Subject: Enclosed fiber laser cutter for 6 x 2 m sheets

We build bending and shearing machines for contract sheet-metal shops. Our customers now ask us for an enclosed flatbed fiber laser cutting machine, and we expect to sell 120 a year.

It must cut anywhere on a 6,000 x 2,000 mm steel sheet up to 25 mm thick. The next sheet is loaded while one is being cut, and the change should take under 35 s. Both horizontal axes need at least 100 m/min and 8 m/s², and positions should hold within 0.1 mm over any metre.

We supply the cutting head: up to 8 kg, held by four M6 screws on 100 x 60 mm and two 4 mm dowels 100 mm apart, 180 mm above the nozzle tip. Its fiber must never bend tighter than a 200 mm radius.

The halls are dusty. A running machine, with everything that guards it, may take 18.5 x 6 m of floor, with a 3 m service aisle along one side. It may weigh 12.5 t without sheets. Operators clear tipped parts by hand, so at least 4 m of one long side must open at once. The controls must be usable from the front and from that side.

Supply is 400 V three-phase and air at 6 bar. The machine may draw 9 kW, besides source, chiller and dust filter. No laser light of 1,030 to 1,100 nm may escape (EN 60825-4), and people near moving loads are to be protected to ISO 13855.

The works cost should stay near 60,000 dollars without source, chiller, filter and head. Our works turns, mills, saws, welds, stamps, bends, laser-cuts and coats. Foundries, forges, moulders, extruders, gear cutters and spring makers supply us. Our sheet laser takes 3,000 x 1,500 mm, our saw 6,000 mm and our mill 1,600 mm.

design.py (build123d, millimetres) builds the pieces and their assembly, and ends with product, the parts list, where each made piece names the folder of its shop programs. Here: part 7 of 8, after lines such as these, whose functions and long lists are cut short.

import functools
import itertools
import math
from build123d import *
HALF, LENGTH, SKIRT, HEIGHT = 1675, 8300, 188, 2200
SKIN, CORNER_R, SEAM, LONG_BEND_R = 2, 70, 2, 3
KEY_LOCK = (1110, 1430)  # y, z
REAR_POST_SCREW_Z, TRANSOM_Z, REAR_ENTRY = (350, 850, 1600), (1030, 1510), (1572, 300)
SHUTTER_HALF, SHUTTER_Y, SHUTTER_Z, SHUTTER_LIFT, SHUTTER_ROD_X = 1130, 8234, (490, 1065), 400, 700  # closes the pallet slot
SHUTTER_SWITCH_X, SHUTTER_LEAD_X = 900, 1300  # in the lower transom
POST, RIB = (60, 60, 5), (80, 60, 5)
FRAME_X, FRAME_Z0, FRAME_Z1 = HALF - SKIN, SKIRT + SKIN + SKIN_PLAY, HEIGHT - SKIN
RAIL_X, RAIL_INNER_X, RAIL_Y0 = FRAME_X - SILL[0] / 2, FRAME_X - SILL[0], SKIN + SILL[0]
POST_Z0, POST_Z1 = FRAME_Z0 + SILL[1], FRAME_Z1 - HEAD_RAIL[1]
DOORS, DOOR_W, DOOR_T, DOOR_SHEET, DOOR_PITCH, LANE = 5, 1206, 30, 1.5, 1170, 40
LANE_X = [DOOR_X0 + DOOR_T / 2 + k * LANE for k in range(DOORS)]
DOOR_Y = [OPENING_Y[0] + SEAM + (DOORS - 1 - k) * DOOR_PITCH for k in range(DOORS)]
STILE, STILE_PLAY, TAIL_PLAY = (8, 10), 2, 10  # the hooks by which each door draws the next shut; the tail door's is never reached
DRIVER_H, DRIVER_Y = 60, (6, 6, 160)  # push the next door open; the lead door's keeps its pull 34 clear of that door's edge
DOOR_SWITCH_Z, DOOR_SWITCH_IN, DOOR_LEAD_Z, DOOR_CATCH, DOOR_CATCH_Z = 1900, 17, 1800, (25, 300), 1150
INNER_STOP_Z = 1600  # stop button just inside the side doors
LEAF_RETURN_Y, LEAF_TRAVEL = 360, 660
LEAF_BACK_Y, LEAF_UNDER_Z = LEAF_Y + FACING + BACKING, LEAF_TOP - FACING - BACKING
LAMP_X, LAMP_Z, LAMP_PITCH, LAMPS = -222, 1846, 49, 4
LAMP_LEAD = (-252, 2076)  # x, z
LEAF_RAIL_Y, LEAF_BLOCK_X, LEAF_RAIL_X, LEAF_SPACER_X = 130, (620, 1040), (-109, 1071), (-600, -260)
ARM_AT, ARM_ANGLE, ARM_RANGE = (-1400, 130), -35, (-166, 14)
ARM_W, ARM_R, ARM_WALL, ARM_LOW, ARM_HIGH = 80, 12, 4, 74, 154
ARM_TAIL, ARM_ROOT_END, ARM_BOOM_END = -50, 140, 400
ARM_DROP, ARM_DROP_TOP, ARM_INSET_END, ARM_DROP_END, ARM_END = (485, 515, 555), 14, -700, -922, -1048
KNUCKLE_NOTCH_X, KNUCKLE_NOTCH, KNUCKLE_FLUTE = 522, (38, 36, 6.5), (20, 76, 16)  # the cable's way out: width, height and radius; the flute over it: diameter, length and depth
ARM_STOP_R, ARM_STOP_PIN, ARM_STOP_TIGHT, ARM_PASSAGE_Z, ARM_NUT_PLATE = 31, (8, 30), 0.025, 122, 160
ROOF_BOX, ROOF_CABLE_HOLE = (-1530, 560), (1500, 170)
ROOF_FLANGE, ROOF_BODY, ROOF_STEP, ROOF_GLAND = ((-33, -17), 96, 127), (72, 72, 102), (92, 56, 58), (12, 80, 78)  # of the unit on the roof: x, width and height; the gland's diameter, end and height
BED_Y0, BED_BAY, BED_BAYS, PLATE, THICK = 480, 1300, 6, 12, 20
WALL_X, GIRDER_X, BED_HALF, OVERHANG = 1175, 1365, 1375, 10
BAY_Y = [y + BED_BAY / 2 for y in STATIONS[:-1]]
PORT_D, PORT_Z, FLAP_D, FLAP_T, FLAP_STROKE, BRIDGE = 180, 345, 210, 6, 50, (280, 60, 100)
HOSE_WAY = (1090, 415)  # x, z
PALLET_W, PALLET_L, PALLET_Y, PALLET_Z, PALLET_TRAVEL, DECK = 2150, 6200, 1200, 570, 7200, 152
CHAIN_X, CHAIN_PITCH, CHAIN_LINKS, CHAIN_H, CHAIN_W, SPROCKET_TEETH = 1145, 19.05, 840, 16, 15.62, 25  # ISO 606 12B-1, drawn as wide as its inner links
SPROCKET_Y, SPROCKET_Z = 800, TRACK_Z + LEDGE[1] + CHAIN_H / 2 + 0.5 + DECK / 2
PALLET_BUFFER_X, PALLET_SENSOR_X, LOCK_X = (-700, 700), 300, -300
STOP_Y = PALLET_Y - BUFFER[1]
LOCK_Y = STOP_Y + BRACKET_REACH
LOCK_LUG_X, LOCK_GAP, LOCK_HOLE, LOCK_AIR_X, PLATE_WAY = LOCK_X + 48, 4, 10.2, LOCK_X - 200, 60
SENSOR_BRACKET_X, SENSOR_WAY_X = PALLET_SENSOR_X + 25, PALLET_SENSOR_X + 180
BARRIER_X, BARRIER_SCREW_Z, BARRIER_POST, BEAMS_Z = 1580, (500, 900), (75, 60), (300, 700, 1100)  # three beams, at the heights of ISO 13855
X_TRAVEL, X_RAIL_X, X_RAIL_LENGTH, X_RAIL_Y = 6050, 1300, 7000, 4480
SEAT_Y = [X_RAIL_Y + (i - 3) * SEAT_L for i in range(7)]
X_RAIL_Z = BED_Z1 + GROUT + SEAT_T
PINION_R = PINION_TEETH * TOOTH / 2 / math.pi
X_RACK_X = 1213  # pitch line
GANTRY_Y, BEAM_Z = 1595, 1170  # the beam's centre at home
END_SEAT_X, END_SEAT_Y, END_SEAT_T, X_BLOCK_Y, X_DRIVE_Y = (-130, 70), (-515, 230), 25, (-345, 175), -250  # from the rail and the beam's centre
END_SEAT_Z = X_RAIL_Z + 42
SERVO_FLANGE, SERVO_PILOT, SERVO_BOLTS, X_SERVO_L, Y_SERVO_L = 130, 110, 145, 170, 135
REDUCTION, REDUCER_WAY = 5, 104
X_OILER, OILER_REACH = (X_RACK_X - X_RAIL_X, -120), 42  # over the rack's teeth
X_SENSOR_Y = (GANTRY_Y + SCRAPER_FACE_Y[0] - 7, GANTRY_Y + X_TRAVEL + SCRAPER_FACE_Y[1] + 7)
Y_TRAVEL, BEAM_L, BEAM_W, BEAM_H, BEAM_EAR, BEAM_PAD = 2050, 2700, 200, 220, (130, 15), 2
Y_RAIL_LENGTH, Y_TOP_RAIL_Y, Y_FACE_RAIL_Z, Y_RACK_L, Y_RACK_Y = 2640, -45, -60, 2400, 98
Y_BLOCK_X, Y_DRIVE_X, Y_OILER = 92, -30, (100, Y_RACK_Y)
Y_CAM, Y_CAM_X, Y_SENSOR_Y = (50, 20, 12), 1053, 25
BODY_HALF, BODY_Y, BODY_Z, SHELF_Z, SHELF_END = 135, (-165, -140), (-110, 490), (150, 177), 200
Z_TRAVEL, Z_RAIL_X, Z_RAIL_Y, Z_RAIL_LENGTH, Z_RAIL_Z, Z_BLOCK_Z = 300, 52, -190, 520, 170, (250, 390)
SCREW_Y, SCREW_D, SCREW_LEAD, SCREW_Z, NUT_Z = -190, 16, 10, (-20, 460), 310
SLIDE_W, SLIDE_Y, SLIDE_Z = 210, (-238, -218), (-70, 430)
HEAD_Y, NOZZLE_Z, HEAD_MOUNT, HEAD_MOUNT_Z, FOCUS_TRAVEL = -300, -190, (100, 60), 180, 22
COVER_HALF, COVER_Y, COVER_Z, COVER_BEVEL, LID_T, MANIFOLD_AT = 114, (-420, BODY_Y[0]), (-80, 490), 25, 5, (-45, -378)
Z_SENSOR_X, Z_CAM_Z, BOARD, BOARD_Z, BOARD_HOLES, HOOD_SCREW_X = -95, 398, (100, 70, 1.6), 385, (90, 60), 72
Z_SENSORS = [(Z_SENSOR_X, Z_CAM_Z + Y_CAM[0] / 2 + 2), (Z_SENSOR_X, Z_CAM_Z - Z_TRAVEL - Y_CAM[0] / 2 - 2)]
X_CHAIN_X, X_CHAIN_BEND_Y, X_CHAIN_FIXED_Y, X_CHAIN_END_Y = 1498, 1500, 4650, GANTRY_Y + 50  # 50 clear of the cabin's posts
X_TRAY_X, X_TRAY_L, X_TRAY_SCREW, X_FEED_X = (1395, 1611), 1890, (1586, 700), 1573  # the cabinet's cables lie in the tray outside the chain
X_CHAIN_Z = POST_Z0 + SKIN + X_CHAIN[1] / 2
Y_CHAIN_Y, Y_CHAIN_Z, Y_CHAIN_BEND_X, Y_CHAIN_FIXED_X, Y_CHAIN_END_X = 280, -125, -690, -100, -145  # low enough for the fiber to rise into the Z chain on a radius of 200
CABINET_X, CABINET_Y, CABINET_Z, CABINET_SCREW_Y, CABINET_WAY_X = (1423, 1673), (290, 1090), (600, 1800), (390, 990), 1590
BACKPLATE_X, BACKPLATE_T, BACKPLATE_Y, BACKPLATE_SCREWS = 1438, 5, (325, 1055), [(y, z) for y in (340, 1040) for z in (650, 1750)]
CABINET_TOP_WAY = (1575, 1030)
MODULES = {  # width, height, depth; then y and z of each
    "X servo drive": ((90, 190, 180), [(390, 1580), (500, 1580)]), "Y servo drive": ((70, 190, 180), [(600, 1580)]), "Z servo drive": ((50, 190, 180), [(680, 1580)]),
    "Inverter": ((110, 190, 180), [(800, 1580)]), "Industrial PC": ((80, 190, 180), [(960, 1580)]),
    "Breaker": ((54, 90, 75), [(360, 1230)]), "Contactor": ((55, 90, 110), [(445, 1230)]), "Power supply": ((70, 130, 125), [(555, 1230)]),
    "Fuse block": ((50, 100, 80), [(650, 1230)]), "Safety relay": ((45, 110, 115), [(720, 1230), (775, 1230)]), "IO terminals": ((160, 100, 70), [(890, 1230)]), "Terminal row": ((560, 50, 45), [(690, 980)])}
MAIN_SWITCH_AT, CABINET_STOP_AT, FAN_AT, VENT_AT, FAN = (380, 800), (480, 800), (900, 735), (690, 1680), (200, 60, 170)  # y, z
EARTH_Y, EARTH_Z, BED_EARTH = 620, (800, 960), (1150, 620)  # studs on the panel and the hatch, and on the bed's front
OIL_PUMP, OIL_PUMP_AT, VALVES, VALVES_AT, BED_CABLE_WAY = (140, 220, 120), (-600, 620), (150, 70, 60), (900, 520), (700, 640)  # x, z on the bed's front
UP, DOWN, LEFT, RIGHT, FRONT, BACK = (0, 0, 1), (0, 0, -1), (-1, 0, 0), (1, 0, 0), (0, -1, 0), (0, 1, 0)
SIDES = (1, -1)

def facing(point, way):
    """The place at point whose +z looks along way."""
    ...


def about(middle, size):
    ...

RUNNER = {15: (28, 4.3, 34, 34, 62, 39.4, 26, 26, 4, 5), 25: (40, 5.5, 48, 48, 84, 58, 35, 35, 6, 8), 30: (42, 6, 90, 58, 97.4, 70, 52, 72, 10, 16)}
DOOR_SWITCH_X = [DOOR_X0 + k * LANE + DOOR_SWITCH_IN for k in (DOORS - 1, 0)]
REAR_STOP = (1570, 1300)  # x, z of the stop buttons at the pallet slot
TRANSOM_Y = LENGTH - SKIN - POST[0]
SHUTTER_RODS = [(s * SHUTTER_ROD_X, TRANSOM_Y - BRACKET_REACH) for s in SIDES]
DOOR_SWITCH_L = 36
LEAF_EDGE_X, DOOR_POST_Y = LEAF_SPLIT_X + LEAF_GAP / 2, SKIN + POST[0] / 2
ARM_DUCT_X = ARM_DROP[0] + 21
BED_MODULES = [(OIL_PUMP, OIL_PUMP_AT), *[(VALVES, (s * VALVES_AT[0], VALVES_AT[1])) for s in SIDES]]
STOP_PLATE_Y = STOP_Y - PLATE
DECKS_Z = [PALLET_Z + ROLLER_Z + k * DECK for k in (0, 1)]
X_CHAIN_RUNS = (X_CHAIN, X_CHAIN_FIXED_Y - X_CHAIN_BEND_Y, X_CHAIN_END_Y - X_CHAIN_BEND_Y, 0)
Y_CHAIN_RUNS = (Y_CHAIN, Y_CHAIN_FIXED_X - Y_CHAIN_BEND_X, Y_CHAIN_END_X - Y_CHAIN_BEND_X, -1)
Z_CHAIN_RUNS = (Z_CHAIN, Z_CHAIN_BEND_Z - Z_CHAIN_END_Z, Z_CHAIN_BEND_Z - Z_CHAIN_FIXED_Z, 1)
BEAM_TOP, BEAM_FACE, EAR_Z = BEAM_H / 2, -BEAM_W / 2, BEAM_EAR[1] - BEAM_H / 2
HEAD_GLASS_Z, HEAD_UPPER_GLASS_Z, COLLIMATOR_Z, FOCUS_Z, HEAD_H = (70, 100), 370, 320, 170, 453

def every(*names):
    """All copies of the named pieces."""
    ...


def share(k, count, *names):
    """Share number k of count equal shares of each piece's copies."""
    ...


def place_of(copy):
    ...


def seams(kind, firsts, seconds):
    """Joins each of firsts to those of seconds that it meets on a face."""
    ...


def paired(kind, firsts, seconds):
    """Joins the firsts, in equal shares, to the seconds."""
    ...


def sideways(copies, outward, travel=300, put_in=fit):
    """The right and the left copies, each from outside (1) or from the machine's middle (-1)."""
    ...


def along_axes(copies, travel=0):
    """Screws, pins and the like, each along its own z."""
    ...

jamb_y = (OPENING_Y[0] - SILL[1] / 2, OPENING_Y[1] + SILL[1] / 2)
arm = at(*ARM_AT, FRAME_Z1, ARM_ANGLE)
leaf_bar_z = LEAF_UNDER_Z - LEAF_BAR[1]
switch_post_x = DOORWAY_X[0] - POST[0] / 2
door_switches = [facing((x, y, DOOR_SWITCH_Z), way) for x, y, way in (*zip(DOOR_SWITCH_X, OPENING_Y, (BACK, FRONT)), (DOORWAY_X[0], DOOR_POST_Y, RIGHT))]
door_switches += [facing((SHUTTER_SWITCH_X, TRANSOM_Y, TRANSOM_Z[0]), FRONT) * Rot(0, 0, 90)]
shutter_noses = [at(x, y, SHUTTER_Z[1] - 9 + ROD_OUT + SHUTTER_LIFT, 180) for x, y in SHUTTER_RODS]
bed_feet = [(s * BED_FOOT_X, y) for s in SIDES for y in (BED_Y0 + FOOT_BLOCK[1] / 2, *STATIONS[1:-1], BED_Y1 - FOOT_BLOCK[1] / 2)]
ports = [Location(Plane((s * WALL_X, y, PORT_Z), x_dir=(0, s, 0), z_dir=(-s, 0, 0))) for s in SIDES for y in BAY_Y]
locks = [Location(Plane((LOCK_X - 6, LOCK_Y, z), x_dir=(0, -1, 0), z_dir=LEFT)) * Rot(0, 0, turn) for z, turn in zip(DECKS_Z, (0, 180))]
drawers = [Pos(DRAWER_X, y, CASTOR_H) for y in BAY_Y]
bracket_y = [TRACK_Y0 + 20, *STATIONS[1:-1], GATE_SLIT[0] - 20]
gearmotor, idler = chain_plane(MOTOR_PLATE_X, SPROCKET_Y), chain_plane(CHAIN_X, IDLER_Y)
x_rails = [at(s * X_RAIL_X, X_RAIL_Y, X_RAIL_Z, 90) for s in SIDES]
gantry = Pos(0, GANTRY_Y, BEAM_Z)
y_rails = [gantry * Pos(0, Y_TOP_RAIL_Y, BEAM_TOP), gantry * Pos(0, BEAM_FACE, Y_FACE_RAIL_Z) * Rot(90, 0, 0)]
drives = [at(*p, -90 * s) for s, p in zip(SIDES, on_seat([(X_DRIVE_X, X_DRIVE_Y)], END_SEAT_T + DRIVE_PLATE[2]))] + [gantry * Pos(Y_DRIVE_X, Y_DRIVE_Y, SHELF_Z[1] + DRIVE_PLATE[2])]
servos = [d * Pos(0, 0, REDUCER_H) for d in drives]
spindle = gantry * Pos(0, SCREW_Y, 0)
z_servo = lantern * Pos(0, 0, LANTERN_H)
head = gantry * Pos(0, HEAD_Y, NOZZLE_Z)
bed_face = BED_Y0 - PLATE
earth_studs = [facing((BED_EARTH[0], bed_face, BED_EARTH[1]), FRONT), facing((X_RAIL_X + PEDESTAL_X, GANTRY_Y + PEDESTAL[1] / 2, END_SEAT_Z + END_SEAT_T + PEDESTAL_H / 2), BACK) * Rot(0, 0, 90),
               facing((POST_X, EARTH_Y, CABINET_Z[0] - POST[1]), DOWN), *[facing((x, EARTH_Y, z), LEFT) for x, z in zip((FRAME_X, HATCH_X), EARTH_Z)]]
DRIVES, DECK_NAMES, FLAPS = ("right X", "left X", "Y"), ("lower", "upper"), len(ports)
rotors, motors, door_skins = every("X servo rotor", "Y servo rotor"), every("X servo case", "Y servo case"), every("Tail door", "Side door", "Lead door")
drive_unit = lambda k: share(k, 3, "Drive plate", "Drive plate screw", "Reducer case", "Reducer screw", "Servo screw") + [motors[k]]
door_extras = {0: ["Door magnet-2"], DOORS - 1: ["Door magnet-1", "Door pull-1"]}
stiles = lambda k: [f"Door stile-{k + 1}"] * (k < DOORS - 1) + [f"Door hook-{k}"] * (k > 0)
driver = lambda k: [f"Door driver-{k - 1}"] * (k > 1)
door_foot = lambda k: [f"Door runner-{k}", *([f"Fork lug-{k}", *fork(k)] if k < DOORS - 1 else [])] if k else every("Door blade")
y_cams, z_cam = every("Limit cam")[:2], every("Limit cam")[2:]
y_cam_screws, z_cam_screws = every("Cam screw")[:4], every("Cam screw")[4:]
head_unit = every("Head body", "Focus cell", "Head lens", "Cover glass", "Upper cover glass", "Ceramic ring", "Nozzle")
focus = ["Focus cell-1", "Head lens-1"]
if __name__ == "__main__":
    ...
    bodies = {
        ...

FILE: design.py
        "gantry": drive_unit(0) + drive_unit(1) + y_cams + y_cam_screws + ["Earth stud-2"] + every("Rack oiler")[:2] + share(0, 5, "Chain bush") + share(2, 5, "Chain bush") + every(
            "X block", "Right end seat", "Left end seat", "Pedestal", "Saddle", "X block screw", "Scraper", "Scraper screw", "Drive cover", "Drive cheek", "Drive cover screw", "X chain arm",
            "Chain arm screw", "Beam", "Beam bolt", "Beam dowel", "Y rail", "Y rail screw", "Y rack", "Y rack screw", "Beam end", "Beam end screw", "Buffer mount", "Y buffer",
            "Y tray", "Tray arm", "Tray arm screw", "Y drag chain", "Y bellows", "X chain end screw", "Y chain foot screw"),
        "carriage": drive_unit(2) + every("Sensor nut")[4:] + ["Rack oiler-3"] + share(1, 5, "Chain bush") + share(3, 5, "Chain bush") + every(
            "Y block", "Z body", "Y block screw", "Y sensor", "Z sensor", "Left carriage side", "Right carriage side", "Side screw", "Z rail", "Z rail screw", "Thrust bearing outer",
            "Foot bearing outer", "Screw foot", "Screw foot screw", "Z low buffer", "Lantern", "Lantern screw", "Z servo case", "Z servo screw", "Z drag chain", "Z cover", "Z lid", "Z cover screw",
            "Gas manifold", "Manifold screw", "Carriage board", "Board spacer", "Board screw", "Board hood", "Hood screw", "Y chain end screw", "Z chain foot screw"),
        "spindle": every("Ball screw", "Thrust bearing inner", "Lock nut", "Foot bearing inner", "Coupling", "Z servo rotor"),
        "Z slide": [c for c in head_unit if c not in focus] + z_cam + z_cam_screws + share(4, 5, "Chain bush") + every(
            "Z block", "Ball nut", "Nut housing", "Ball nut screw", "Z slide", "Z block screw", "Nut housing screw", "Head plate", "Head plate screw", "Head plate dowel", "Head dowel",
            "Head screw", "Mast", "Mast screw", "Z chain end screw", "Z top buffer"),
        "focus": focus,
        **{f"{d} pinion": share(k, 3, "Reducer output", "Pinion", "Pinion key") for k, d in enumerate(DRIVES)},
        **{f"{d} rotor": [f"Reducer input-{k + 1}", rotors[k]] for k, d in enumerate(DRIVES)},
        **{f"{d} pallet": share(k, 2, "Pallet side", "Pallet end", "Pallet cap", "Pallet cross", "Comb", "Slat", "Chain dog", "Dog blade", "Chain link", "Link bolt", "Lock lug", "Pallet flag",
                                "Roller bush", "Pallet roller", "Guide roller", "Roller nut")
           + every("Workpiece") * (k == 0) for k, d in enumerate(DECK_NAMES)},
        "sprocket": every("Gearmotor shaft", "Sprocket key", "Drive sprocket", "Sprocket set screw"),
        "idler": every("Idler sprocket"),
        **{f"door {k + 1}": [door_skins[k]] + share(k, DOORS, "Door rib", "Trolley", "Hanger shim", "Hanger screw") + door_foot(k) + stiles(k) + driver(k) + door_extras.get(k, []) for k in range(DOORS)},
        "front door": ["Door magnet-3"] + every("Sliding facing", "Sliding backing", "Sliding rim", "Window pane", "Leaf stiffener", "Leaf lip", "Leaf rib", "Leaf guide", "Leaf bar", "Leaf rail", "Leaf rail screw",
                                                "Leaf astragal", "Leaf hanger", "Leaf roller", "Handle", "Handle post", "Handle screw"),
        "console arm": every("Arm root", "Arm bush", "Arm stop pin", "Arm brake screw", "Arm boom", "Arm elbow", "Arm drop", "Arm inset", "Inset screw", "Arm sleeve", "Arm knuckle", "Console clevis",
                             "Clevis screw", "Tilt stop screw"),
        **{f"flap {k + 1}": share(k, FLAPS, "Cylinder rod", "Flap", "Flap nut") for k in range(FLAPS)},
        "shutter": every("Shutter", "Shutter rod", "Shutter nut") + ["Door magnet-4"],
        **{f"{d} lock": [f"Lock rod-{k + 1}"] for k, d in enumerate(DECK_NAMES)},
        **{f"drawer {k + 1}": share(k, BED_BAYS, "Drawer", "Drawer wall", "Castor") for k in range(BED_BAYS)},
    }

    # ============================================================ Joins
    sills, heads = every("Front sill", "Left sill front", "Left sill rear", "Right sill"), every("Front head", "Left head front", "Left head rear", "Right head")
    uprights, roof_bars = every("Cabin post", "Rear post", "Front jamb", "Rear jamb", "Switch post", "Buffer post"), every("Rear head", "Roof rib", "Roof purlin")
    cross_bars = roof_bars + every("Lower transom", "Transom", "Front sill", "Front head")
    walls, tops, tubes = every("Inner wall", "Outer wall"), every("Bed top front", "Bed top middle", "Bed top rear"), every("Cross tube")
    stand, end_seats, ends = every("Stand rail", "Stand post", "Stand web"), every("Right end seat", "Left end seat"), every("Bed front", "Bed rear")
    jambs, pallet_tracks = every("Front jamb", "Rear jamb"), every("Short track", "Long track", "Gate track")
    gate_jambs = every("Chain jamb", "Gate jamb")
    # Every screw and nut on the gantry, the carriage, the slide, the pallets, the sprocket and the upper tray, and each door switch, is set with medium thread locker
    joins = [
        *seams("weld", sills[1:], sills[1:]), *seams("weld", heads[1:], heads[1:]), *seams("weld", uprights + every("Leg", "Half leg", "Corner former"), sills + heads),
        *seams("weld", every("Header beam"), heads[1:] + jambs + every("Header beam")), *paired("weld", every("Frame cleat"), cross_bars),
        *seams("weld", every("Cabinet bar"), uprights), *seams("press", every("Leg cap"), every("Leg", "Half leg")),
        *paired("weld", every("Shutter bracket"), every("Transom")), ["Nut plate-1", "Front head-1", "weld"],
        *paired("weld", every("Earth stud"), ["Bed front-1", "Pedestal-1", "Cabinet bar-1", "Cabinet panel-1", "Cabinet hatch-1"]),
        *paired("snap", every("Cable bush", "Tube bush", "Sheet bush", "Plate bush"),
                every("Front panel", "Front head", "Front head", "Front jamb", "Rear jamb", "Switch post", "Lower transom", "Rear entry panel", "Enclosure", *["Bed front"] * 3, *["Stop plate"] * 2)),
        *seams("glue", every("Slit pane"), every("Slit panel")), *paired("glue", every("Door buffer"), jambs), *paired("glue", every("Jamb seal"), jambs), *paired("glue", every("Door catch"), jambs + every("Switch post")),
        *paired("weld", every("Door rib"), door_skins), *paired("weld", every("Door blade"), door_skins[:1]), *paired("weld", every("Door stile", "Door hook"), door_skins[:-1] + door_skins[1:]),
        *paired("weld", every("Door runner"), door_skins[1:]), *seams("weld", every("Fork lug"), every("Door runner", "Door fork")), *paired("glue", every("Door glide"), every("Door fork")),
        *paired("glue", every("Front soffit", "Rear soffit"), every("Door track")),
        *paired("glue", every("Door magnet"), every("Lead door", "Tail door", "Leaf lip", "Shutter")), ["Door pull-1", "Lead door-1", "glue"], *paired("weld", every("Door driver"), door_skins[2:]),
        *paired("glue", every("Fixed facing", "Lamp strip"), every("Fixed backing")), *paired("weld", every("Fixed rim", "Leaf cheek"), every("Fixed backing")), ["Leaf lug-1", "Fixed rim-1", "weld"],
        *paired("glue", every("Sliding facing", "Window pane"), every("Sliding backing")), *paired("weld", every("Sliding rim", "Leaf stiffener", "Leaf rib", "Leaf guide", "Leaf bar"), every("Sliding backing")),
        *paired("weld", every("Leaf lip", "Leaf astragal", "Leaf hanger"), ["Leaf stiffener-1", "Leaf lip-1", "Leaf rib-1"]),
        *paired("weld", every("Hatch hook", "Hatch grip"), every("Cabinet hatch")), *paired("glue", every("Hatch gasket", "Vent mat"), every("Cabinet hatch")), ["Entry seal-1", "Enclosure-1", "glue"],
        *paired("press", every("Arm bush"), every("Arm root")), *seams("glue", every("Roof tape"), every("Roof panel", "Roof panel notched")),
        *paired("weld", every("Arm boom", "Arm elbow", "Arm drop", "Arm knuckle", "Arm sleeve"), every("Arm root", "Arm boom", "Arm elbow", "Arm drop", "Arm knuckle")), ["Arm stop pin-1", "Arm root-1", "press"],
        *seams("weld", every("Bed sole"), every("Bed sole")), *seams("weld", walls, walls + tops + every("Bed sole")), *seams("weld", every("Girder rib"), walls),
        *seams("weld", ends, walls), *seams("weld", tubes + every("Partition"), every("Inner wall", "Stand rail")), *seams("weld", every("Partition"), tubes),
        *seams("weld", every("Exhaust collar", "Motor plate"), ends + every("Stop plate")), *seams("weld", every("Foot bar", "Foot block"), every("Bed sole", "Stand rail")),
        *seams("weld", every("Flap bridge", "Stop plate"), every("Inner wall")), *seams("weld", every("Lock bracket", "Lock guide", "Sensor bracket"), every("Stop plate")),
        *seams("weld", every("Track bracket"), every("Inner wall", "Stand post", "Stand web", "Chain ledge") + pallet_tracks), *seams("weld", pallet_tracks, pallet_tracks),
        ["Idler lug-1", "Stand web-1", "weld"], *seams("weld", gate_jambs, gate_jambs + every("Bed rear")),
        *seams("weld", every("Duct floor"), every("Bed sole") + tubes), *seams("weld", every("Drawer guide", "Drawer stop"), every("Foot bar")), *paired("weld", every("Drawer wall"), every("Drawer")),
        *seams("glue", every("Seat grout"), tops + every("Rail seat odd", "Rail seat even")), *paired("weld", every("Dog blade"), every("Chain dog")), *paired("weld", every("Buffer mount"), every("Beam end")),
        *paired("glue", every("Z low buffer", "Z top buffer"), every("Screw foot", "Z slide")),
        *seams("weld", every("X stop", "Sensor tab"), tops), *seams("weld", every("Upper tray bracket"), walls), *seams("weld", every("Stand rail"), stand + every("Lower tie", "Upper tie")),
        *seams("weld", every("Stand stop"), tubes), *paired("weld", every("Castor"), every("Drawer")),
        *seams("weld", every("Pallet side"), every("Pallet end", "Pallet cross")), *seams("weld", every("Comb", "Chain dog", "Lock lug", "Pallet flag"), every("Pallet end", "Pallet cross")),
        *paired("weld", every("Roller bush"), every("Pallet side")), *paired("weld", every("Pallet cap"), every("Pallet end")), *seams("press", every("Stand cap"), every("Stand rail")),
        *[j for k in (0, 1) for j in seams("rests", share(k, 2, "Slat"), share(k, 2, "Comb"))], *seams("rests", every("Workpiece"), every("Slat")[1:40:8]),
        *paired("weld", every("Pedestal"), end_seats), *paired("weld", every("Saddle"), every("Pedestal")), *paired("weld", every("Drive cheek"), every("Drive cover")),
        # The locating dowels are m6 in H7 and the bearings' journals k5; both are drawn at their nominal size
        *seams("press", every("Beam dowel"), every("Saddle")), *paired("weld", every("Tray arm"), every("Y tray")), ["Z lid-1", "Z cover-1", "weld"],
        *paired("press", every("Pinion"), every("Reducer output")), *paired("clamp", every("Reducer input"), rotors),
        ["Coupling-1", "Ball screw-1", "clamp"], ["Coupling-1", "Z servo rotor-1", "clamp"], *paired("press", every("Foot bearing inner", "Thrust bearing inner"), every("Ball screw")),
        *paired("press", every("Head plate dowel"), every("Z slide")), *paired("press", every("Head dowel"), every("Head body")),
        # The bellows hold by self-adhesive hook-and-loop tape, and pull off for service
        *seams("glue", every("X front bellows", "X rear bellows"), ends + every("Scraper")), *seams("glue", every("Y bellows"), every("Beam end", "Left carriage side", "Right carriage side")),
    ]

    # ============================================================ Joints
    point = lambda place: [round(a, 3) for a in place.position]
    axis = lambda place: [round(a, 6) for a in place.z_axis.direction]
    slide = lambda name, on, place, way, span, **more: {"name": name, "type": "slide", "on": on, "moves": more.pop("moves", name), "at": list(place), "axis": way, "range": span, **more}
    hinge = lambda name, on, place, **more: {"name": name, "type": "hinge", "on": on, "moves": name, "at": point(place), "axis": axis(place), **more}
    door_range = [[(1 - DOORS) * DOOR_PITCH, 0], [0, DOOR_PITCH], *[[0, DOOR_PITCH - y - STILE[1]] for y in DRIVER_Y]]  # from the third on, measured from the door behind
    shutter_up = {"shutter": SHUTTER_LIFT}
    joints = [
        slide("X", "frame", point(x_rails[0]), BACK, [0, X_TRAVEL], moves="gantry", flexes="X drag chain-1"),
        slide("Y", "gantry", point(y_rails[0]), RIGHT, list(about(0, Y_TRAVEL)), moves="carriage", flexes="Y drag chain-1"),
        slide("Z", "carriage", point(spindle), UP, [-Z_TRAVEL, 0], moves="Z slide", flexes="Z drag chain-1"),
        slide("focus", "Z slide", point(head), UP, list(about(0, FOCUS_TRAVEL))),
        hinge("spindle", "carriage", spindle),
        *[hinge(f"{d} {part}", "carriage" if d == "Y" else "gantry", place) for d, place in zip(DRIVES, drives) for part in ("pinion", "rotor")],
        slide("lower pallet", "frame", (0, PALLET_Y, DECKS_Z[0]), BACK, [0, PALLET_TRAVEL], lifts_off=True, after=shutter_up),  # its weight keeps a pallet on its tracks
        slide("upper pallet", "frame", (0, PALLET_Y + PALLET_TRAVEL, DECKS_Z[1]), BACK, [-PALLET_TRAVEL, 0], lifts_off=True, after=shutter_up),
        slide("shutter", "frame", (0, SHUTTER_RODS[0][1], SHUTTER_Z[1]), UP, [0, SHUTTER_LIFT]),
        hinge("sprocket", "frame", gearmotor), hinge("idler", "frame", idler),
        *[slide(f"door {k + 1}", f"door {k}" if k > 1 else "frame", (LANE_X[k], DOOR_Y[k], POST_Z1), BACK, door_range[k]) for k in range(DOORS)],
        slide("front door", "frame", (LEAF_BLOCK_X[0], LEAF_RAIL_Y, leaf_bar_z), RIGHT, [0, LEAF_TRAVEL]),
        hinge("console arm", "frame", arm, range=list(ARM_RANGE), holds_by=["Arm brake screw-1", "Arm post-1"]),
        *[slide(f"flap {k + 1}", "frame", point(place), axis(place), [0, FLAP_STROKE]) for k, place in enumerate(ports)],
        *[slide(f"{d} lock", "frame", point(place), RIGHT, [0, FLAP_STROKE]) for d, place in zip(DECK_NAMES, locks)],
        *[slide(f"drawer {k + 1}", "frame", point(place), RIGHT, [0, 2500], loose=True) for k, place in enumerate(drawers)],  # carts that roll on the floor
    ]
    stops = [
        *[{"joint": f"door {k + 1}", "at": door_range[k][end], "between": [door_skins[k], f"Door buffer-{end + 1}"]} for k, end in ((0, 0), (0, 1), (1, 1), (DOORS - 1, 0))],
        *[{"joint": f"door {k + 1}", "at": 0, "between": [f"Trolley-{2 * k + 1}", f"Lane stop-{k}"]} for k in range(1, DOORS - 1)],
        *[{"joint": f"door {k + 1}", "at": door_range[k][1], "between": driver(k) + [f"Door stile-{k}"]} for k in range(2, DOORS)],
        *[{"joint": f"drawer {k + 1}", "at": 0, "between": [f"Drawer-{k + 1}", f"Drawer stop-{max(k, 1)}"]} for k in range(BED_BAYS)],
        {"joint": "front door", "at": 0, "between": ["Leaf lip-1", "Door catch-3"]}, {"joint": "front door", "at": LEAF_TRAVEL, "between": ["Leaf lip-1", "Leaf buffer-1"]},
        *[{"joint": "console arm", "at": end, "between": ["Arm stop pin-1", "Arm post-1"]} for end in ARM_RANGE],
    ]
    PINION_RATIO, CHAIN_FEED = math.degrees(1 / PINION_R), SPROCKET_TEETH * CHAIN_PITCH / 360

    couples = [
        *[{"follows": f"{d} pinion", "drive": d[-1], "ratio": way * PINION_RATIO, "between": [f"Pinion-{k + 1}", track]}
          for k, (d, way, track) in enumerate(zip(DRIVES, (1, -1, -1), ("X rack-1", f"X rack-{len(SEAT_Y) + 1}", "Y rack-1")))],
        *[{"follows": f"{d} rotor", "drive": f"{d} pinion", "ratio": REDUCTION, "between": share(k, 3, "Reducer input", "Reducer output"), "unit": True} for k, d in enumerate(DRIVES)],
        {"follows": "spindle", "drive": "Z", "ratio": -360 / SCREW_LEAD, "between": ["Ball screw-1", "Ball nut-1"], "unit": True},
        {"follows": "sprocket", "drive": "lower pallet", "ratio": 1 / CHAIN_FEED, "between": ["Drive sprocket-1", "Chain link-1"], "belt": "Chain-1"},
        {"follows": "idler", "drive": "sprocket", "between": ["Idler sprocket-1", "Drive sprocket-1"], "belt": "Chain-1"},
        {"follows": "upper pallet", "drive": "sprocket", "ratio": -CHAIN_FEED, "between": ["Chain link-3", "Drive sprocket-1"], "belt": "Chain-1"},
    ]
    drive = lambda joint, by, rated, peak, speed, brake=False: {"joint": joint, "by": by, "rated": rated, "peak": peak, "speed": speed, "brake": brake}
    axis_drives = [
        drive("X", [motors[0], rotors[0]], 1950, 5790, 2000),  # both motors together, listed by the right one
        drive("Y", [motors[2], rotors[2]], 490, 1450, 2000),
        drive("Z", every("Z servo case", "Z servo rotor"), 735, 2150, 500, True),
        drive("focus", every("Head body", "Focus cell"), 30, 60, 80),
        drive("lower pallet", every("Gearmotor case", "Gearmotor shaft"), 3950, 5900, 333, True),  # the inverter holds it to 300 N m, and to 450 at the start
        drive("shutter", share(0, 2, "Shutter barrel", "Shutter rod"), 490, 490, 200),  # air lifts it and its weight shuts it, against a throttle; both cylinders are listed by the right one
        *[drive(f"flap {k + 1}", share(k, FLAPS, "Cylinder barrel", "Cylinder rod"), 220, 220, 200) for k in range(FLAPS)],  # air opens them, the spring and the draught shut them
        *[drive(f"{d} lock", share(k, 2, "Lock barrel", "Lock rod"), 220, 220, 200) for k, d in enumerate(DECK_NAMES)],  # air draws the pin, the spring locks
    ]
    slings = [[c, "frame", "gantry"] for c in every("X front bellows", "X rear bellows")] + [[c, "gantry", "carriage"] for c in every("Y bellows")]

    # ============================================================ Electrics, hoses and fiber
    # 400 V 3~, 25 A: works supply > terminal row > main switch > breaker > contactor > four servo drives and the inverter; breaker > power supply.
    # 24 V, 20 A: power supply > fuse block, 6 A a channel > industrial PC (2.5 A) with the head (3 A); safety relay with the brakes (1 A); IO terminals with valves (1.4 A), gas regulator (0.3 A), oil pump (1 A) and lamps; fan (1.3 A).
    # Earth: works supply > terminal row, whose bar is screwed to the backplate > a stud each on bed, gantry, cabin, cabinet panel and hatch.
    # X motors (6 A, 18 A peak), Y motor (3.5 A, 11 A) and Z motor (1.5 A, 5 A): each on its own drive, by one orange hybrid cable for power, encoder and brake.
    # Gearmotor (4.8 A), its brake and its encoder: inverter and its brake relay, by one hybrid cable. The pallets slow down by the encoder, and creep from their switches until the pin is in.
    # Focus servo, its limit switches and the height sensor: industrial PC, by the head's cable.
    # Gas valves, the Y switch and the two Z switches, normally closed and in series: carriage board, which the signal cable joins to the IO terminals. Gas regulator and its pressure sensor: analogue terminals, by their own cable.
    # X switches, pallet switches, the reed switches of shutter and locks, valve terminals with their pressure sensors, oil pump, key switch and lamps: IO terminals, by a lead each.
    # The pallets run only with air on, Z raised, the shutter up and both pins out. With the upper pallet's switch made, Z ends one deck higher.
    # Cabin zone, first safety relay: four stop buttons, the console's stop and reset, three door switches and the shutter's switch. It takes the laser's enable and the gas at once and has the drives
    #   brake at peak torque (X: 0.15 s, 150 mm, less time than a door takes to open for an arm); after 0.2 s it drops their STO inputs. Only a stop button also drops the contactor.
    # Changer zone, second safety relay: the light barrier, with stop buttons, doors and reset passed on by the first. It drops only the inverter's STO and sets its brake, so the outer pallet is loaded during a cut.
    # A cable that passes three drag chains or forks is drawn as one line through points; its plugs, clips and tees are left out
    ORANGE, GREY, DARK, BLUE, EARTH = "#e0701a plastic", "grey plastic", "black rubber", "#2060c0 plastic", "#8fb020 plastic"

    def via(body, *steps, frame=Location()):
        """Points of a cable on one body; steps are pairs of a point and a heading."""
        return [[body, point(frame * Pos(*p)), axis(frame * facing((0, 0, 0), way))] for p, way in steps]

    def in_chain(name, chain, ends, across, out):
        """The way through a drag chain from its lower run to its upper one."""
        size, *runs = chain
        r, frame = size[2] + out, place_of(name + "-1")
        return (via(ends[0], ((runs[0], across, -r), LEFT), ((0, across, -r), LEFT), ((-r, across, 0), UP), frame=frame)
                + via(ends[1], ((0, across, r), RIGHT), ((runs[1], across, r), RIGHT), frame=frame))

    def from_cabinet(name, k=0, shift=0):
        (w, h, depth), (y, z) = MODULES[name][0], MODULES[name][1][k]
        return via("frame", ((BACKPLATE_X + min(depth - 10, 155), y + shift, z - h / 2), DOWN), ((CABINET_WAY_X, y + shift, z - h / 2 - 150), DOWN), ((CABINET_WAY_X, y + shift, CABINET_Z[0] - 60), DOWN))

    def over_the_roof(name, shift, k=0):
        y, z = MODULES[name][1][k]
        way_x, way_y = CABINET_TOP_WAY[0] + (y - 850) / 10, CABINET_TOP_WAY[1] + shift
        return via("frame", ((BACKPLATE_X + MODULES[name][0][2], y + shift, z), RIGHT), ((CABINET_WAY_X + 50, y + shift, z + 60), UP), ((CABINET_WAY_X + 45, way_y, CABINET_Z[1] - 115), UP),
                   ((way_x, way_y, CABINET_Z[1] - 30), UP), ((way_x, way_y, CABINET_Z[1] + 80), UP))

    def x_run(source, across, out):
        """From the cabinet along the tray and back, or straight in from the rear wall; then through the X chain."""
        x, z, turn_y = X_CHAIN_X - across, X_CHAIN_Z - out, X_CHAIN_FIXED_Y + 250
        feed, entry = X_FEED_X + across / 2, REAR_ENTRY[0] - 32 - across
        lead = (source + via("frame", ((feed, source[-1][1][1] + 250, z), BACK), ((feed, X_CHAIN_FIXED_Y, z), BACK), ((feed, turn_y, z + 30), BACK),
                             (((feed + x) / 2, turn_y + (feed - x) / 2, z + 30), LEFT), ((x, turn_y, z + 30), FRONT)) if source
                else via("frame", ((entry, LENGTH + 600, 10), FRONT), ((entry, LENGTH + 40, z + 20), FRONT), ((entry, LENGTH - 150, z + 20), FRONT)))
        return lead + in_chain("X drag chain", X_CHAIN_RUNS, ("frame", "gantry"), across, out)

    def y_run(across, out):
        return (via("gantry", ((BEAM_L / 2 - 90, Y_CHAIN_Y + across, Y_CHAIN_Z - out + 4), LEFT), frame=gantry)
                + in_chain("Y drag chain", Y_CHAIN_RUNS, ("gantry", "carriage"), across, out))

    def z_run(across, out):
        way = in_chain("Z drag chain", Z_CHAIN_RUNS, ("Z slide", "carriage"), across, out)
        return [[body, p, [-a for a in heading]] for body, p, heading in way[::-1]]

    def wire(lane, *ends):
        """From the top of one module in the cabinet to another; each end is a module's name and its number."""
        (y0, z0, h0), (y1, z1, h1) = ((*MODULES[name][1][k], MODULES[name][0][1] / 2) for name, k in ends)
        x, above = BACKPLATE_X + 20 + 4 * lane, z1 > z0
        return via("frame", ((x, y0, z0 + h0), UP), ((x, (y0 + y1) / 2, z0 + 130 + 4 * lane), (0, y1 - y0, 60 * above)), ((x, y1, z1 - h1 if above else z1 + h1), UP if above else DOWN))

    amplifiers = [("X servo drive", 0), ("X servo drive", 1), ("Y servo drive", 0), ("Z servo drive", 0), ("Inverter", 0)]
    on_gantry, on_carriage = (lambda *steps, body=body: via(body, *steps, frame=gantry) for body in ("gantry", "carriage"))
    on_head, fixed = lambda *steps: via("Z slide", *steps, frame=head), lambda *steps: via("frame", *steps)
    cable = lambda d, finish, *legs: {"d": d, "finish": finish, "through": [p for leg in legs for p in leg]}
    socket = lambda body, place, length: via(body, ((0, 0, length + 90), DOWN), ((0, 0, length + 22), DOWN), frame=place)
    past_y_motor = lambda across: on_carriage(((50, 245 + across / 2, 325), (15, -7, 11)))
    to_bed_front = lambda k: fixed(((1450, 380 - 9 * k, 450), (-3, -1, 0)), ((1200, 370 - 9 * k, 450), LEFT))
    into_bed = lambda k: fixed(((BED_CABLE_WAY[0] - 14 + 14 * k, BED_Y0 - 50, BED_CABLE_WAY[1]), BACK), ((BED_CABLE_WAY[0] - 14 + 14 * k, BED_Y0 + 20, BED_CABLE_WAY[1]), BACK))
    through_stop = lambda x, up: fixed(((x, STOP_PLATE_Y - 50, sum(DECKS_Z) / 2 + up), BACK), ((x, STOP_Y + 5, sum(DECKS_Z) / 2 + up), BACK))
    across_roof = lambda k: fixed(((1380, 700 + 7 * k, 2010), LEFT), ((-1250, 700 + 7 * k, 2010), LEFT))
    down_the_left = lambda k, y: across_roof(k) + fixed(((-1385 + 7 * k, 900, 2010), BACK), ((-1385 + 7 * k, y, 2010), BACK))
    down_the_right = lambda k, y: fixed(((1590 - 7 * k, 1250, 2060), BACK), ((1590 - 7 * k, y, 2060), BACK))
    hose_way = lambda s, k, y: fixed(((s * (HOSE_WAY[0] - 21 + 7 * k), y, HOSE_WAY[1] + 5), BACK))
    from_valves = lambda s, k: fixed(((s * (VALVES_AT[0] - 54 + 18 * k), bed_face - VALVES[2], VALVES_AT[1]), FRONT), ((s * (1000 + 7 * k), 340, 470), (s, 0, -1))) + hose_way(s, k, bed_face - 20) + hose_way(s, k, BED_Y0 + 20)
    on_floor = lambda d, k: fixed(((2050, 420 + 40 * k, d / 2), FRONT), ((1700, 20 + 25 * k, d / 2), (-4, -1, 0)), ((1050 - 130 * k, 230, d / 2), (-1, 3, 0)), ((1250, 330 + 25 * k, d / 2), RIGHT), ((1410 + 15 * k, 250, 150), UP), ((1410 + 15 * k, 250, 330), UP))
    oil_tee, y_oil_tee = on_gantry(((1420, 120, -195), LEFT)), on_carriage(((45, 215, 142), FRONT), ((45, 50, 142), FRONT), ((20, -15, 142), FRONT))
    to_x_block = lambda s, y: on_gantry(((s * 1395, y / 4, -230), DOWN), ((s * 1350, y / 3, X_RAIL_Z + 34 - BEAM_Z), (-s, 0, 0)), ((s * X_RAIL_X, y - math.copysign(RUNNER[30][4] / 2, y), X_RAIL_Z + 34 - BEAM_Z), (0, y, 0)))
    shutter_air = fixed(((VALVES_AT[0] + 68, bed_face - VALVES[2], VALVES_AT[1]), FRONT), ((1200, 280, 700), UP), ((1380, 260, 1950), UP), ((1400, 600, 2090), BACK), ((1400, 7900, 2090), BACK), ((900, 8130, 1750), LEFT))
    into_jamb = lambda y: fixed(((-1400, y, DOOR_LEAD_Z + 60), DOWN), ((-RAIL_INNER_X, y, DOOR_LEAD_Z), LEFT), ((-RAIL_INNER_X - 20, y, DOOR_LEAD_Z), LEFT))
    to_door_switch = lambda k: via("frame", ((0, 0, -DOOR_SWITCH_L), UP), frame=door_switches[k])
    to_stud = lambda k, body="frame": via(body, ((40, 0, 30), LEFT), ((5, 0, 4), LEFT), frame=earth_studs[k])
    from_earth_bar = lambda k: fixed(((BACKPLATE_X + 50, EARTH_Y + 15 * k, MODULES["Terminal row"][1][0][1]), RIGHT))
    to_x_oiler = lambda s: on_gantry(((s * 1395, -60, -190), FRONT), ((s * 1300, X_OILER[1], -190), (-s, 0, 0)), ((s * X_RACK_X, X_OILER[1], END_SEAT_Z + END_SEAT_T + 16 - BEAM_Z), DOWN))
    at_reeds = lambda place, stroke: via("frame", ((0, 26, stroke + 90), DOWN), ((0, 23, stroke + 35), DOWN), ((0, 19, 47), DOWN), frame=place)
    cables = [
        cable(13, ORANGE, x_run(from_cabinet("X servo drive"), 52, -8), on_gantry(((1460, 170, -110), UP), ((1420, 0, 230), FRONT), ((1340, X_DRIVE_Y, 260), LEFT)), socket("gantry", servos[0], X_SERVO_L)),
        cable(13, ORANGE, x_run(from_cabinet("X servo drive", 1), 40, 8), on_gantry(((1330, 180, -76), LEFT), ((-1330, 180, -76), LEFT), ((-1400, 150, 60), UP), ((-1400, -60, 250), FRONT), ((-1330, X_DRIVE_Y, 260), RIGHT)),
              socket("gantry", servos[1], X_SERVO_L)),
        cable(11, ORANGE, x_run(from_cabinet("Y servo drive"), 29, -8), y_run(-42, 0), on_carriage(((-70, 240, 420), UP), ((-40, 190, 600), FRONT)), socket("carriage", servos[2], Y_SERVO_L)),
        cable(11, ORANGE, x_run(from_cabinet("Z servo drive"), 18, 8), y_run(-31, 6), on_carriage(((-85, 252, 420), UP), ((-70, 120, 780), FRONT), ((-15, -130, 850), FRONT)), socket("carriage", z_servo, 150)),
        cable(10, GREY, x_run(from_cabinet("IO terminals"), 8, -8), y_run(-20, -6), on_carriage(((-100, 262, 400), UP), ((-112, 120, 540), FRONT), ((-60, -70, 520), (1, -2, -1)), ((0, -122, 450), DOWN), ((0, -122, 410), DOWN))),
        cable(9, GREY, x_run(from_cabinet("Industrial PC"), -2, 8), y_run(12, 6), past_y_motor(12), z_run(-8, 8), on_head(((50, -40, 480), DOWN), ((16, -65, 360), DOWN), ((16, -65, 304), DOWN))),
        cable(13, "#e8c820 plastic", x_run([], -15, 0), y_run(23, 0), on_carriage(((-11, 259, 292), (78, -56, 27)), ((72, 176, 370), (35, -53, 80))), z_run(-17, 0),
              on_head(((48, 18, 642), (-5, -2, -7)), ((0, 0, HEAD_H + 40), DOWN), ((0, 0, HEAD_H), DOWN))),  # fiber
        *[cable(8, BLUE, x_run([], -26 - 8 * k, 8), y_run(34 + 9 * k, 6), past_y_motor(34 + 9 * k), z_run(2 + 9 * k, -8), on_head(((90, y, 420), DOWN), ((51, y, 350), LEFT))) for k, y in enumerate((-14, 14))],  # water
        *[cable(10, finish, x_run([], -40 - 11 * k, -8), y_run(-9 + 10 * k, -6 + 12 * k), on_carriage(((-60 + 12 * k, 275, 420), UP), ((-115 + 14 * k, 120, 690), FRONT), ((-115 + 14 * k, -200, 620), (0, -1, -1)), ((MANIFOLD_AT[0] - 42 + 34 * k, -346, 509), FRONT)))
          for k, finish in enumerate((BLUE, DARK))],  # oxygen, nitrogen
        cable(10, DARK, on_carriage(((MANIFOLD_AT[0] + 14, -346, 509), BACK), ((-52, -230, 580), (0, 2, 1)), ((20, -20, 540), (1, 1, -1)), ((95, 70, 420), BACK)), z_run(18, 6), on_head(((105, 0, 420), DOWN), ((105, 0, 160), DOWN), ((56, 0, 95), LEFT))),  # cutting gas
        cable(4, "clear", x_run(fixed(((OIL_PUMP_AT[0], bed_face - 60, OIL_PUMP_AT[1] - OIL_PUMP[1] / 2), DOWN), ((OIL_PUMP_AT[0] + 150, 300, 410), RIGHT), ((1300, 300, 410), RIGHT)), 57, 12), oil_tee),  # oil
        *[cable(4, "clear", oil_tee, on_gantry(((1330, 170, -76), LEFT), ((-1330, 170, -76), LEFT)) * (s < 0), to_x_block(s, y)) for s in SIDES for y in X_BLOCK_Y],
        cable(4, "clear", oil_tee, y_run(-42, 12), on_carriage(((-60, 232, 240), DOWN)), y_oil_tee),
        *[cable(4, "clear", oil_tee, on_gantry(((1330, 170, -76), LEFT), ((-1330, 170, -76), LEFT), ((-1395, 110, -130), FRONT)) * (s < 0), to_x_oiler(s)) for s in SIDES],
        cable(4, "clear", on_carriage(((45, 215, 142), BACK), ((Y_OILER[0], 225, 200), UP), ((Y_OILER[0], 150, 240), FRONT), ((*Y_OILER, SHELF_Z[1] + 16), DOWN))),
        *[cable(4, "clear", y_oil_tee, on_carriage(*way, ((s * (Y_BLOCK_X - RUNNER[25][4] / 2), y, z), (s, 0, 0)))) for s in SIDES for way, y, z in (
            ([], Y_TOP_RAIL_Y, BEAM_TOP + 31), ([((20 * s, -90, 141), FRONT), ((20 * s, -131, 90), DOWN)], BEAM_FACE - 31, Y_FACE_RAIL_Z))],  # the Z blocks and the ball nut are greased
        cable(4, GREY, on_carriage(((0, Y_SENSOR_Y, BEAM_TOP + 84), UP), ((5, -80, 290), (0, -1, 1)), ((10, -122, 360), UP))),
        cable(4, GREY, on_carriage(((Z_SENSOR_X, SLIDE_Y[1] + 86, Z_SENSORS[0][1]), BACK), ((-90, -90, 330), DOWN), ((0, -105, 320), RIGHT), ((30, -122, 360), UP))),
        cable(4, GREY, on_carriage(((Z_SENSOR_X, SLIDE_Y[1] + 86, Z_SENSORS[1][1]), BACK), ((-60, -115, 100), (1, 0, 1)), ((-35, -90, 139), BACK), ((-35, 50, 141), BACK), ((-105, 110, 142), BACK), ((-105, 225, 142), BACK),
                                   ((-118, 215, 230), FRONT), ((-115, -60, 300), (0, -1, 1)), ((Z_SENSOR_X, SLIDE_Y[1] + 86, Z_SENSORS[0][1]), FRONT))),
        cable(6, GREY, x_run(from_cabinet("IO terminals", shift=-50), 7.5, 9), y_run(38, -7), on_carriage(((-30, 318, 420), UP), ((-128, 120, 720), FRONT), ((-128, -200, 660), FRONT), ((MANIFOLD_AT[0] + 35, MANIFOLD_AT[1] + 9, COVER_Z[1] + LID_T + 105), DOWN))),  # gas regulator
        *[cable(5, GREY, on_carriage(((x, -355, 565), BACK), ((-85 + 7 * k, -200, 560), BACK), ((-72, -122 + 8 * k, 470), DOWN), ((-72, -122 + 8 * k, 355), DOWN), ((-52, -122 + 8 * k, 333), RIGHT), ((plug, -122, 360), UP)))
          for k, (x, plug) in enumerate(((MANIFOLD_AT[0] - 42, -32), (MANIFOLD_AT[0] - 8, -14)))],  # gas valves
        cable(12, GREY, from_cabinet("Inverter"), to_bed_front(0), into_bed(2), fixed(((795, SPROCKET_Y - 125, SPROCKET_Z), BACK))),
        *[cable(4, GREY, from_cabinet("IO terminals", shift=20 + 6 * k), to_bed_front(1 + k), into_bed(k), fixed(((480, 640, sum(DECKS_Z) / 2), BACK)), through_stop(SENSOR_WAY_X, 12 * k - 6),
                fixed(((PALLET_SENSOR_X + 70, LOCK_Y, z), LEFT))) for k, z in enumerate(DECKS_Z)],
        *[cable(4, GREY, from_cabinet("IO terminals", shift=56 + 6 * k), to_bed_front(9 + k), into_bed(k + 0.5), fixed(((300, 620, sum(DECKS_Z) / 2), (-2, 1, 0))), through_stop(LOCK_AIR_X, 28 * k - 14), at_reeds(place, FLAP_STROKE))
          for k, place in enumerate(locks)],
        *[cable(4, GREY, over_the_roof("IO terminals", -8 - 6 * k), down_the_right(5 + k, 8000), fixed(((1400, 8130 + 8 * k, 2100), LEFT), ((x + 200, 8130 + 8 * k, 2100), LEFT)), at_reeds(place, SHUTTER_LIFT)) for k, ((x, y), place) in enumerate(zip(SHUTTER_RODS, shutter_noses))],
        cable(5, GREY, over_the_roof("Safety relay", 18), down_the_right(4, 8000), fixed(((SHUTTER_LEAD_X, 8150, 1700), DOWN), ((SHUTTER_LEAD_X, TRANSOM_Y - 50, TRANSOM_Z[0] + 60), DOWN), ((SHUTTER_LEAD_X, TRANSOM_Y, TRANSOM_Z[0]), BACK),
              ((SHUTTER_LEAD_X - 50, TRANSOM_Y + 45, TRANSOM_Z[0]), LEFT), ((SHUTTER_SWITCH_X + 25, TRANSOM_Y + 48, TRANSOM_Z[0]), LEFT)), to_door_switch(3)),
        cable(5, GREY, over_the_roof("Safety relay", -18), across_roof(5), into_jamb(jamb_y[0] - 5), fixed(((-RAIL_INNER_X - 75, jamb_y[0], INNER_STOP_Z + 60), DOWN), ((-RAIL_INNER_X - 45, jamb_y[0], INNER_STOP_Z), RIGHT))),
        *[cable(6, GREY, from_cabinet("IO terminals", shift=-20 - 8 * k), to_bed_front(3 + k), fixed(((x + 160, 340 - 9 * k, 440), LEFT), ((x + 40, bed_face - 30, z - size[1] / 2), UP))) for k, (size, (x, z)) in enumerate(BED_MODULES)],
        *[cable(4, GREY, from_cabinet("IO terminals", shift=40 + 6 * k), to_bed_front(6 + k), fixed(((-1300, 310 - 9 * k, 450), LEFT), ((-1390, 520, 600 + 8 * k), BACK), ((-1390, y - 200, 600 + 8 * k), BACK), ((-1436, y, 898), UP))) for k, y in enumerate(X_SENSOR_Y)],
        *[cable(6, BLUE, from_valves(s, k), hose_way(s, k, y - 100), fixed(((s * (WALL_X - BRIDGE[2] - 10), y, PORT_Z + 30), DOWN))) for s in SIDES for k, y in enumerate(BAY_Y)],
        *[cable(6, BLUE, from_valves(s, BED_BAYS), fixed(((s * 1070, BED_Y0 + 36, 470), (-s, 0, 2)), ((s * 850, BED_Y0 + 50, 530), (-s, 0, 0)), ((LOCK_AIR_X + 5 * s, STOP_Y - 100, sum(DECKS_Z) / 2), BACK), ((LOCK_AIR_X + 5 * s, STOP_Y + 5, sum(DECKS_Z) / 2), BACK), ((LOCK_X - 90, LOCK_Y, sum(DECKS_Z) / 2 + 8 * s), RIGHT),
                                                         ((LOCK_X - 16, LOCK_Y, z - 30 * s), (0, 0, s)))) for s, z in zip((-1, 1), DECKS_Z)],
        *[cable(6, BLUE, shutter_air, fixed(((x, y - 80, 1580), DOWN)), via("frame", ((0, 30, 10), FRONT), frame=nose)) for (x, y), nose in zip(SHUTTER_RODS, shutter_noses)],
        *[cable(5, GREY, over_the_roof("Safety relay", 6 * k - 12), down_the_left(k, y - 150), into_jamb(y), fixed(((DOOR_SWITCH_X[k] - 25, y - 12 * SIDES[k], DOOR_SWITCH_Z - 40), UP)), to_door_switch(k)) for k, y in enumerate(jamb_y)],
        cable(5, GREY, over_the_roof("Safety relay", 0), fixed(((1300, 400, 2060), LEFT), ((0, 250, 2060), LEFT), ((switch_post_x, SKIN + POST[1], DOOR_LEAD_Z), FRONT), ((switch_post_x - 15, DOOR_POST_Y, DOOR_SWITCH_Z - 40), UP)), to_door_switch(2)),
        *[cable(5, GREY, over_the_roof("Safety relay", 6 + 6 * k, k), run(2 + k, 8000), fixed(((s * 1440, 8120, 1700), DOWN), ((s * x, LENGTH - 130, z + 60), DOWN), ((s * x, LENGTH - inset, z), BACK)),
                fixed(((s * (x + BARRIER_POST[0] - 20), LENGTH + BARRIER_POST[1], z), (s, 0, 0))) * k)
          for s, run in zip(SIDES, (down_the_right, down_the_left)) for k, (x, z, inset) in enumerate(((*REAR_STOP, 45), (BARRIER_X, BEAMS_Z[1], 0)))],
        cable(4, GREY, over_the_roof("IO terminals", 0), across_roof(4), into_jamb(jamb_y[0] + 5), fixed(((-RAIL_X, jamb_y[0], 1600), DOWN), ((40 - HALF, *KEY_LOCK), LEFT))),
        cable(5, DARK, over_the_roof("IO terminals", 8), fixed(((1300, 420, 2060), LEFT), ((LAMP_X + 100, 300, LAMP_LEAD[1]), LEFT), ((LAMP_LEAD[0], 60, LAMP_LEAD[1]), FRONT), ((LAMP_LEAD[0], -12, LAMP_LEAD[1]), FRONT), ((LAMP_X, LEAF_BACK_Y + 6, LAMP_Z + 162), DOWN))),
        cable(5, GREY, fixed(((BACKPLATE_X + 100, *MODULES["Safety relay"][1][0][:1], 1175), DOWN), ((HALF - 45, *CABINET_STOP_AT), RIGHT))),
        cable(4, GREY, fixed(((BACKPLATE_X + 70, *MODULES["Fuse block"][1][0][:1], 1180), DOWN), ((1620, FAN_AT[0] - 40, 950), DOWN), ((FRAME_X - 20, FAN_AT[0] - 40, FAN_AT[1] + FAN[0] / 2), DOWN))),
        cable(7, DARK, over_the_roof("Industrial PC", -12), fixed(((1520, 500, 2020), FRONT), ((*ROOF_CABLE_HOLE, POST_Z1 - 10), UP), ((*ROOF_CABLE_HOLE, HEIGHT), UP), ((1480, 230, HEIGHT + 35), (-1, 3, 0)), ((1300, 400, HEIGHT + 4), LEFT),
                                                                  ((-700, 400, HEIGHT + 4), LEFT), ((-950, 110, HEIGHT + 14), LEFT), ((ARM_AT[0] + 62, ARM_AT[1], FRAME_Z1 + 20), LEFT), ((ARM_AT[0] + 14, ARM_AT[1], FRAME_Z1 + 20), LEFT), ((ARM_AT[0] - 7, ARM_AT[1], FRAME_Z1 + 41), UP)),
              via("console arm", ((0, 0, ARM_PASSAGE_Z - 25), UP), ((30, 0, ARM_PASSAGE_Z), RIGHT), ((ARM_ROOT_END, 0, ARM_PASSAGE_Z), RIGHT), ((ARM_BOOM_END, 0, ARM_LOW + 24), RIGHT), ((ARM_DUCT_X - 28, 0, ARM_LOW + 24), RIGHT),
                  ((ARM_DUCT_X - 2, 0, ARM_LOW - 5), DOWN), ((ARM_DUCT_X - 2, 0, ARM_DROP_TOP), DOWN), ((ARM_DUCT_X + 3, 0, ARM_DROP_END), DOWN), ((KNUCKLE_NOTCH_X, 0, ARM_END), DOWN), frame=arm)),  # console
        cable(7, DARK, fixed(((ROOF_BOX[0] + ROOF_GLAND[1], ROOF_BOX[1], FRAME_Z1 + ROOF_GLAND[2]), RIGHT), ((-1360, 520, HEIGHT + 54), (3, -3, -1)), ((-1320, 400, HEIGHT + 40), FRONT), ((-1295, 185, HEIGHT + 24), FRONT), ((ARM_AT[0] + 52, ARM_AT[1] + 3, FRAME_Z1 + 23), LEFT))),  # network
        cable(22, DARK, on_floor(22, 0), fixed(((CABINET_WAY_X, 335, CABINET_Z[0] - 60), UP), ((CABINET_WAY_X, 335, CABINET_Z[0] + 30), UP), ((BACKPLATE_X + 25, 425, 955), UP))),  # mains, 5 x 6
        cable(12, DARK, fixed(((BACKPLATE_X + 30, 460, 955), DOWN), ((HALF - 60, MAIN_SWITCH_AT[0], MAIN_SWITCH_AT[1] - 8), RIGHT))),
        cable(12, DARK, fixed(((HALF - 60, MAIN_SWITCH_AT[0], MAIN_SWITCH_AT[1] + 8), LEFT), ((BACKPLATE_X + 45, *MODULES["Breaker"][1][0][:1], 1185), UP))),
        *[cable(8, DARK, wire(2 * k, ("Breaker", 0), (name, 0))) for k, name in enumerate(("Contactor", "Power supply"))],  # 400 V
        *[cable(8, DARK, wire(4 + 2 * k, ("Contactor", 0), end)) for k, end in enumerate(amplifiers)],
        cable(6, BLUE, wire(6, ("Power supply", 0), ("Fuse block", 0))),  # 24 V
        *[cable(4, BLUE, wire(7 + k, ("Fuse block", 0), (name, 0))) for k, name in enumerate(("Safety relay", "IO terminals", "Industrial PC"))],
        cable(6, EARTH, from_cabinet("Terminal row", shift=-40), to_bed_front(8), to_stud(0)),
        cable(6, EARTH, x_run(from_cabinet("Terminal row", shift=-20), 29, 8), to_stud(1, "gantry")),
        cable(6, EARTH, from_cabinet("Terminal row", shift=-60), to_stud(2)),
        *[cable(6, EARTH, from_earth_bar(k), to_stud(3 + k)) for k in (0, 1)],
        *[cable(4, GREY, wire(13 + k, ("Safety relay", int(end[0] == "Inverter")), end)) for k, end in enumerate([("Contactor", 0)] + amplifiers)],  # contactor's coil, quick stop and STO
        *[cable(4, GREY, wire(10 + k, ("Safety relay", 0), end)) for k, end in enumerate((("Safety relay", 1), ("Industrial PC", 0)))],  # 24 V and stops for the second relay; stop and reset from the console's cable
        *[cable(5, "green plastic", wire(5 * (k % 2), *ends)) for k, ends in enumerate([(("IO terminals", 0), ("Industrial PC", 0)), *zip(amplifiers, amplifiers[1:] + [("Industrial PC", 0)])])],  # EtherCAT
        cable(12, DARK, on_floor(12, 1), fixed(((CABINET_WAY_X, 440, CABINET_Z[0] - 60), UP), ((CABINET_WAY_X, 440, CABINET_Z[0] + 30), UP), ((BACKPLATE_X + 30, 500, 955), UP))),  # to the laser source
        *[cable(10, DARK, on_floor(10, 2 + k)[:3], fixed(((780 + 120 * s, 400, 150), UP), *[((x, 420, 300), LEFT) for x in (500, 200 - VALVES_AT[0]) if s < 0], ((s * VALVES_AT[0] - 40, bed_face - 30, VALVES_AT[1] - VALVES[1] / 2), UP))) for k, s in enumerate(SIDES)],  # air, 6 bar
    ]

    # ============================================================ Order of assembly
    inboard = lambda *names: sideways(every(*names), -1, 450)
    bed_part = lambda name, count: (every(name)[:count], every(name)[count:])
    (bed_tubes, stand_tubes), (bed_brackets, stand_brackets), (bed_tracks, stand_tracks) = bed_part("Cross tube", BED_BAYS - 1), bed_part("Track bracket", 2 * len(bracket_y)), bed_part("Short track", 4)
    (bed_nuts, stand_nuts), (bed_legs, stand_legs) = (bed_part(name, len(bed_feet)) for name in ("Bed foot nut", "Bed foot"))
    cylinders = lambda kind, count: [step for k in range(count) for step in along_axes(share(k, count, f"{kind} barrel", f"{kind} rod"), 250)]
    nose_nuts, sensor_nuts = every("Nose nut"), every("Sensor nut")
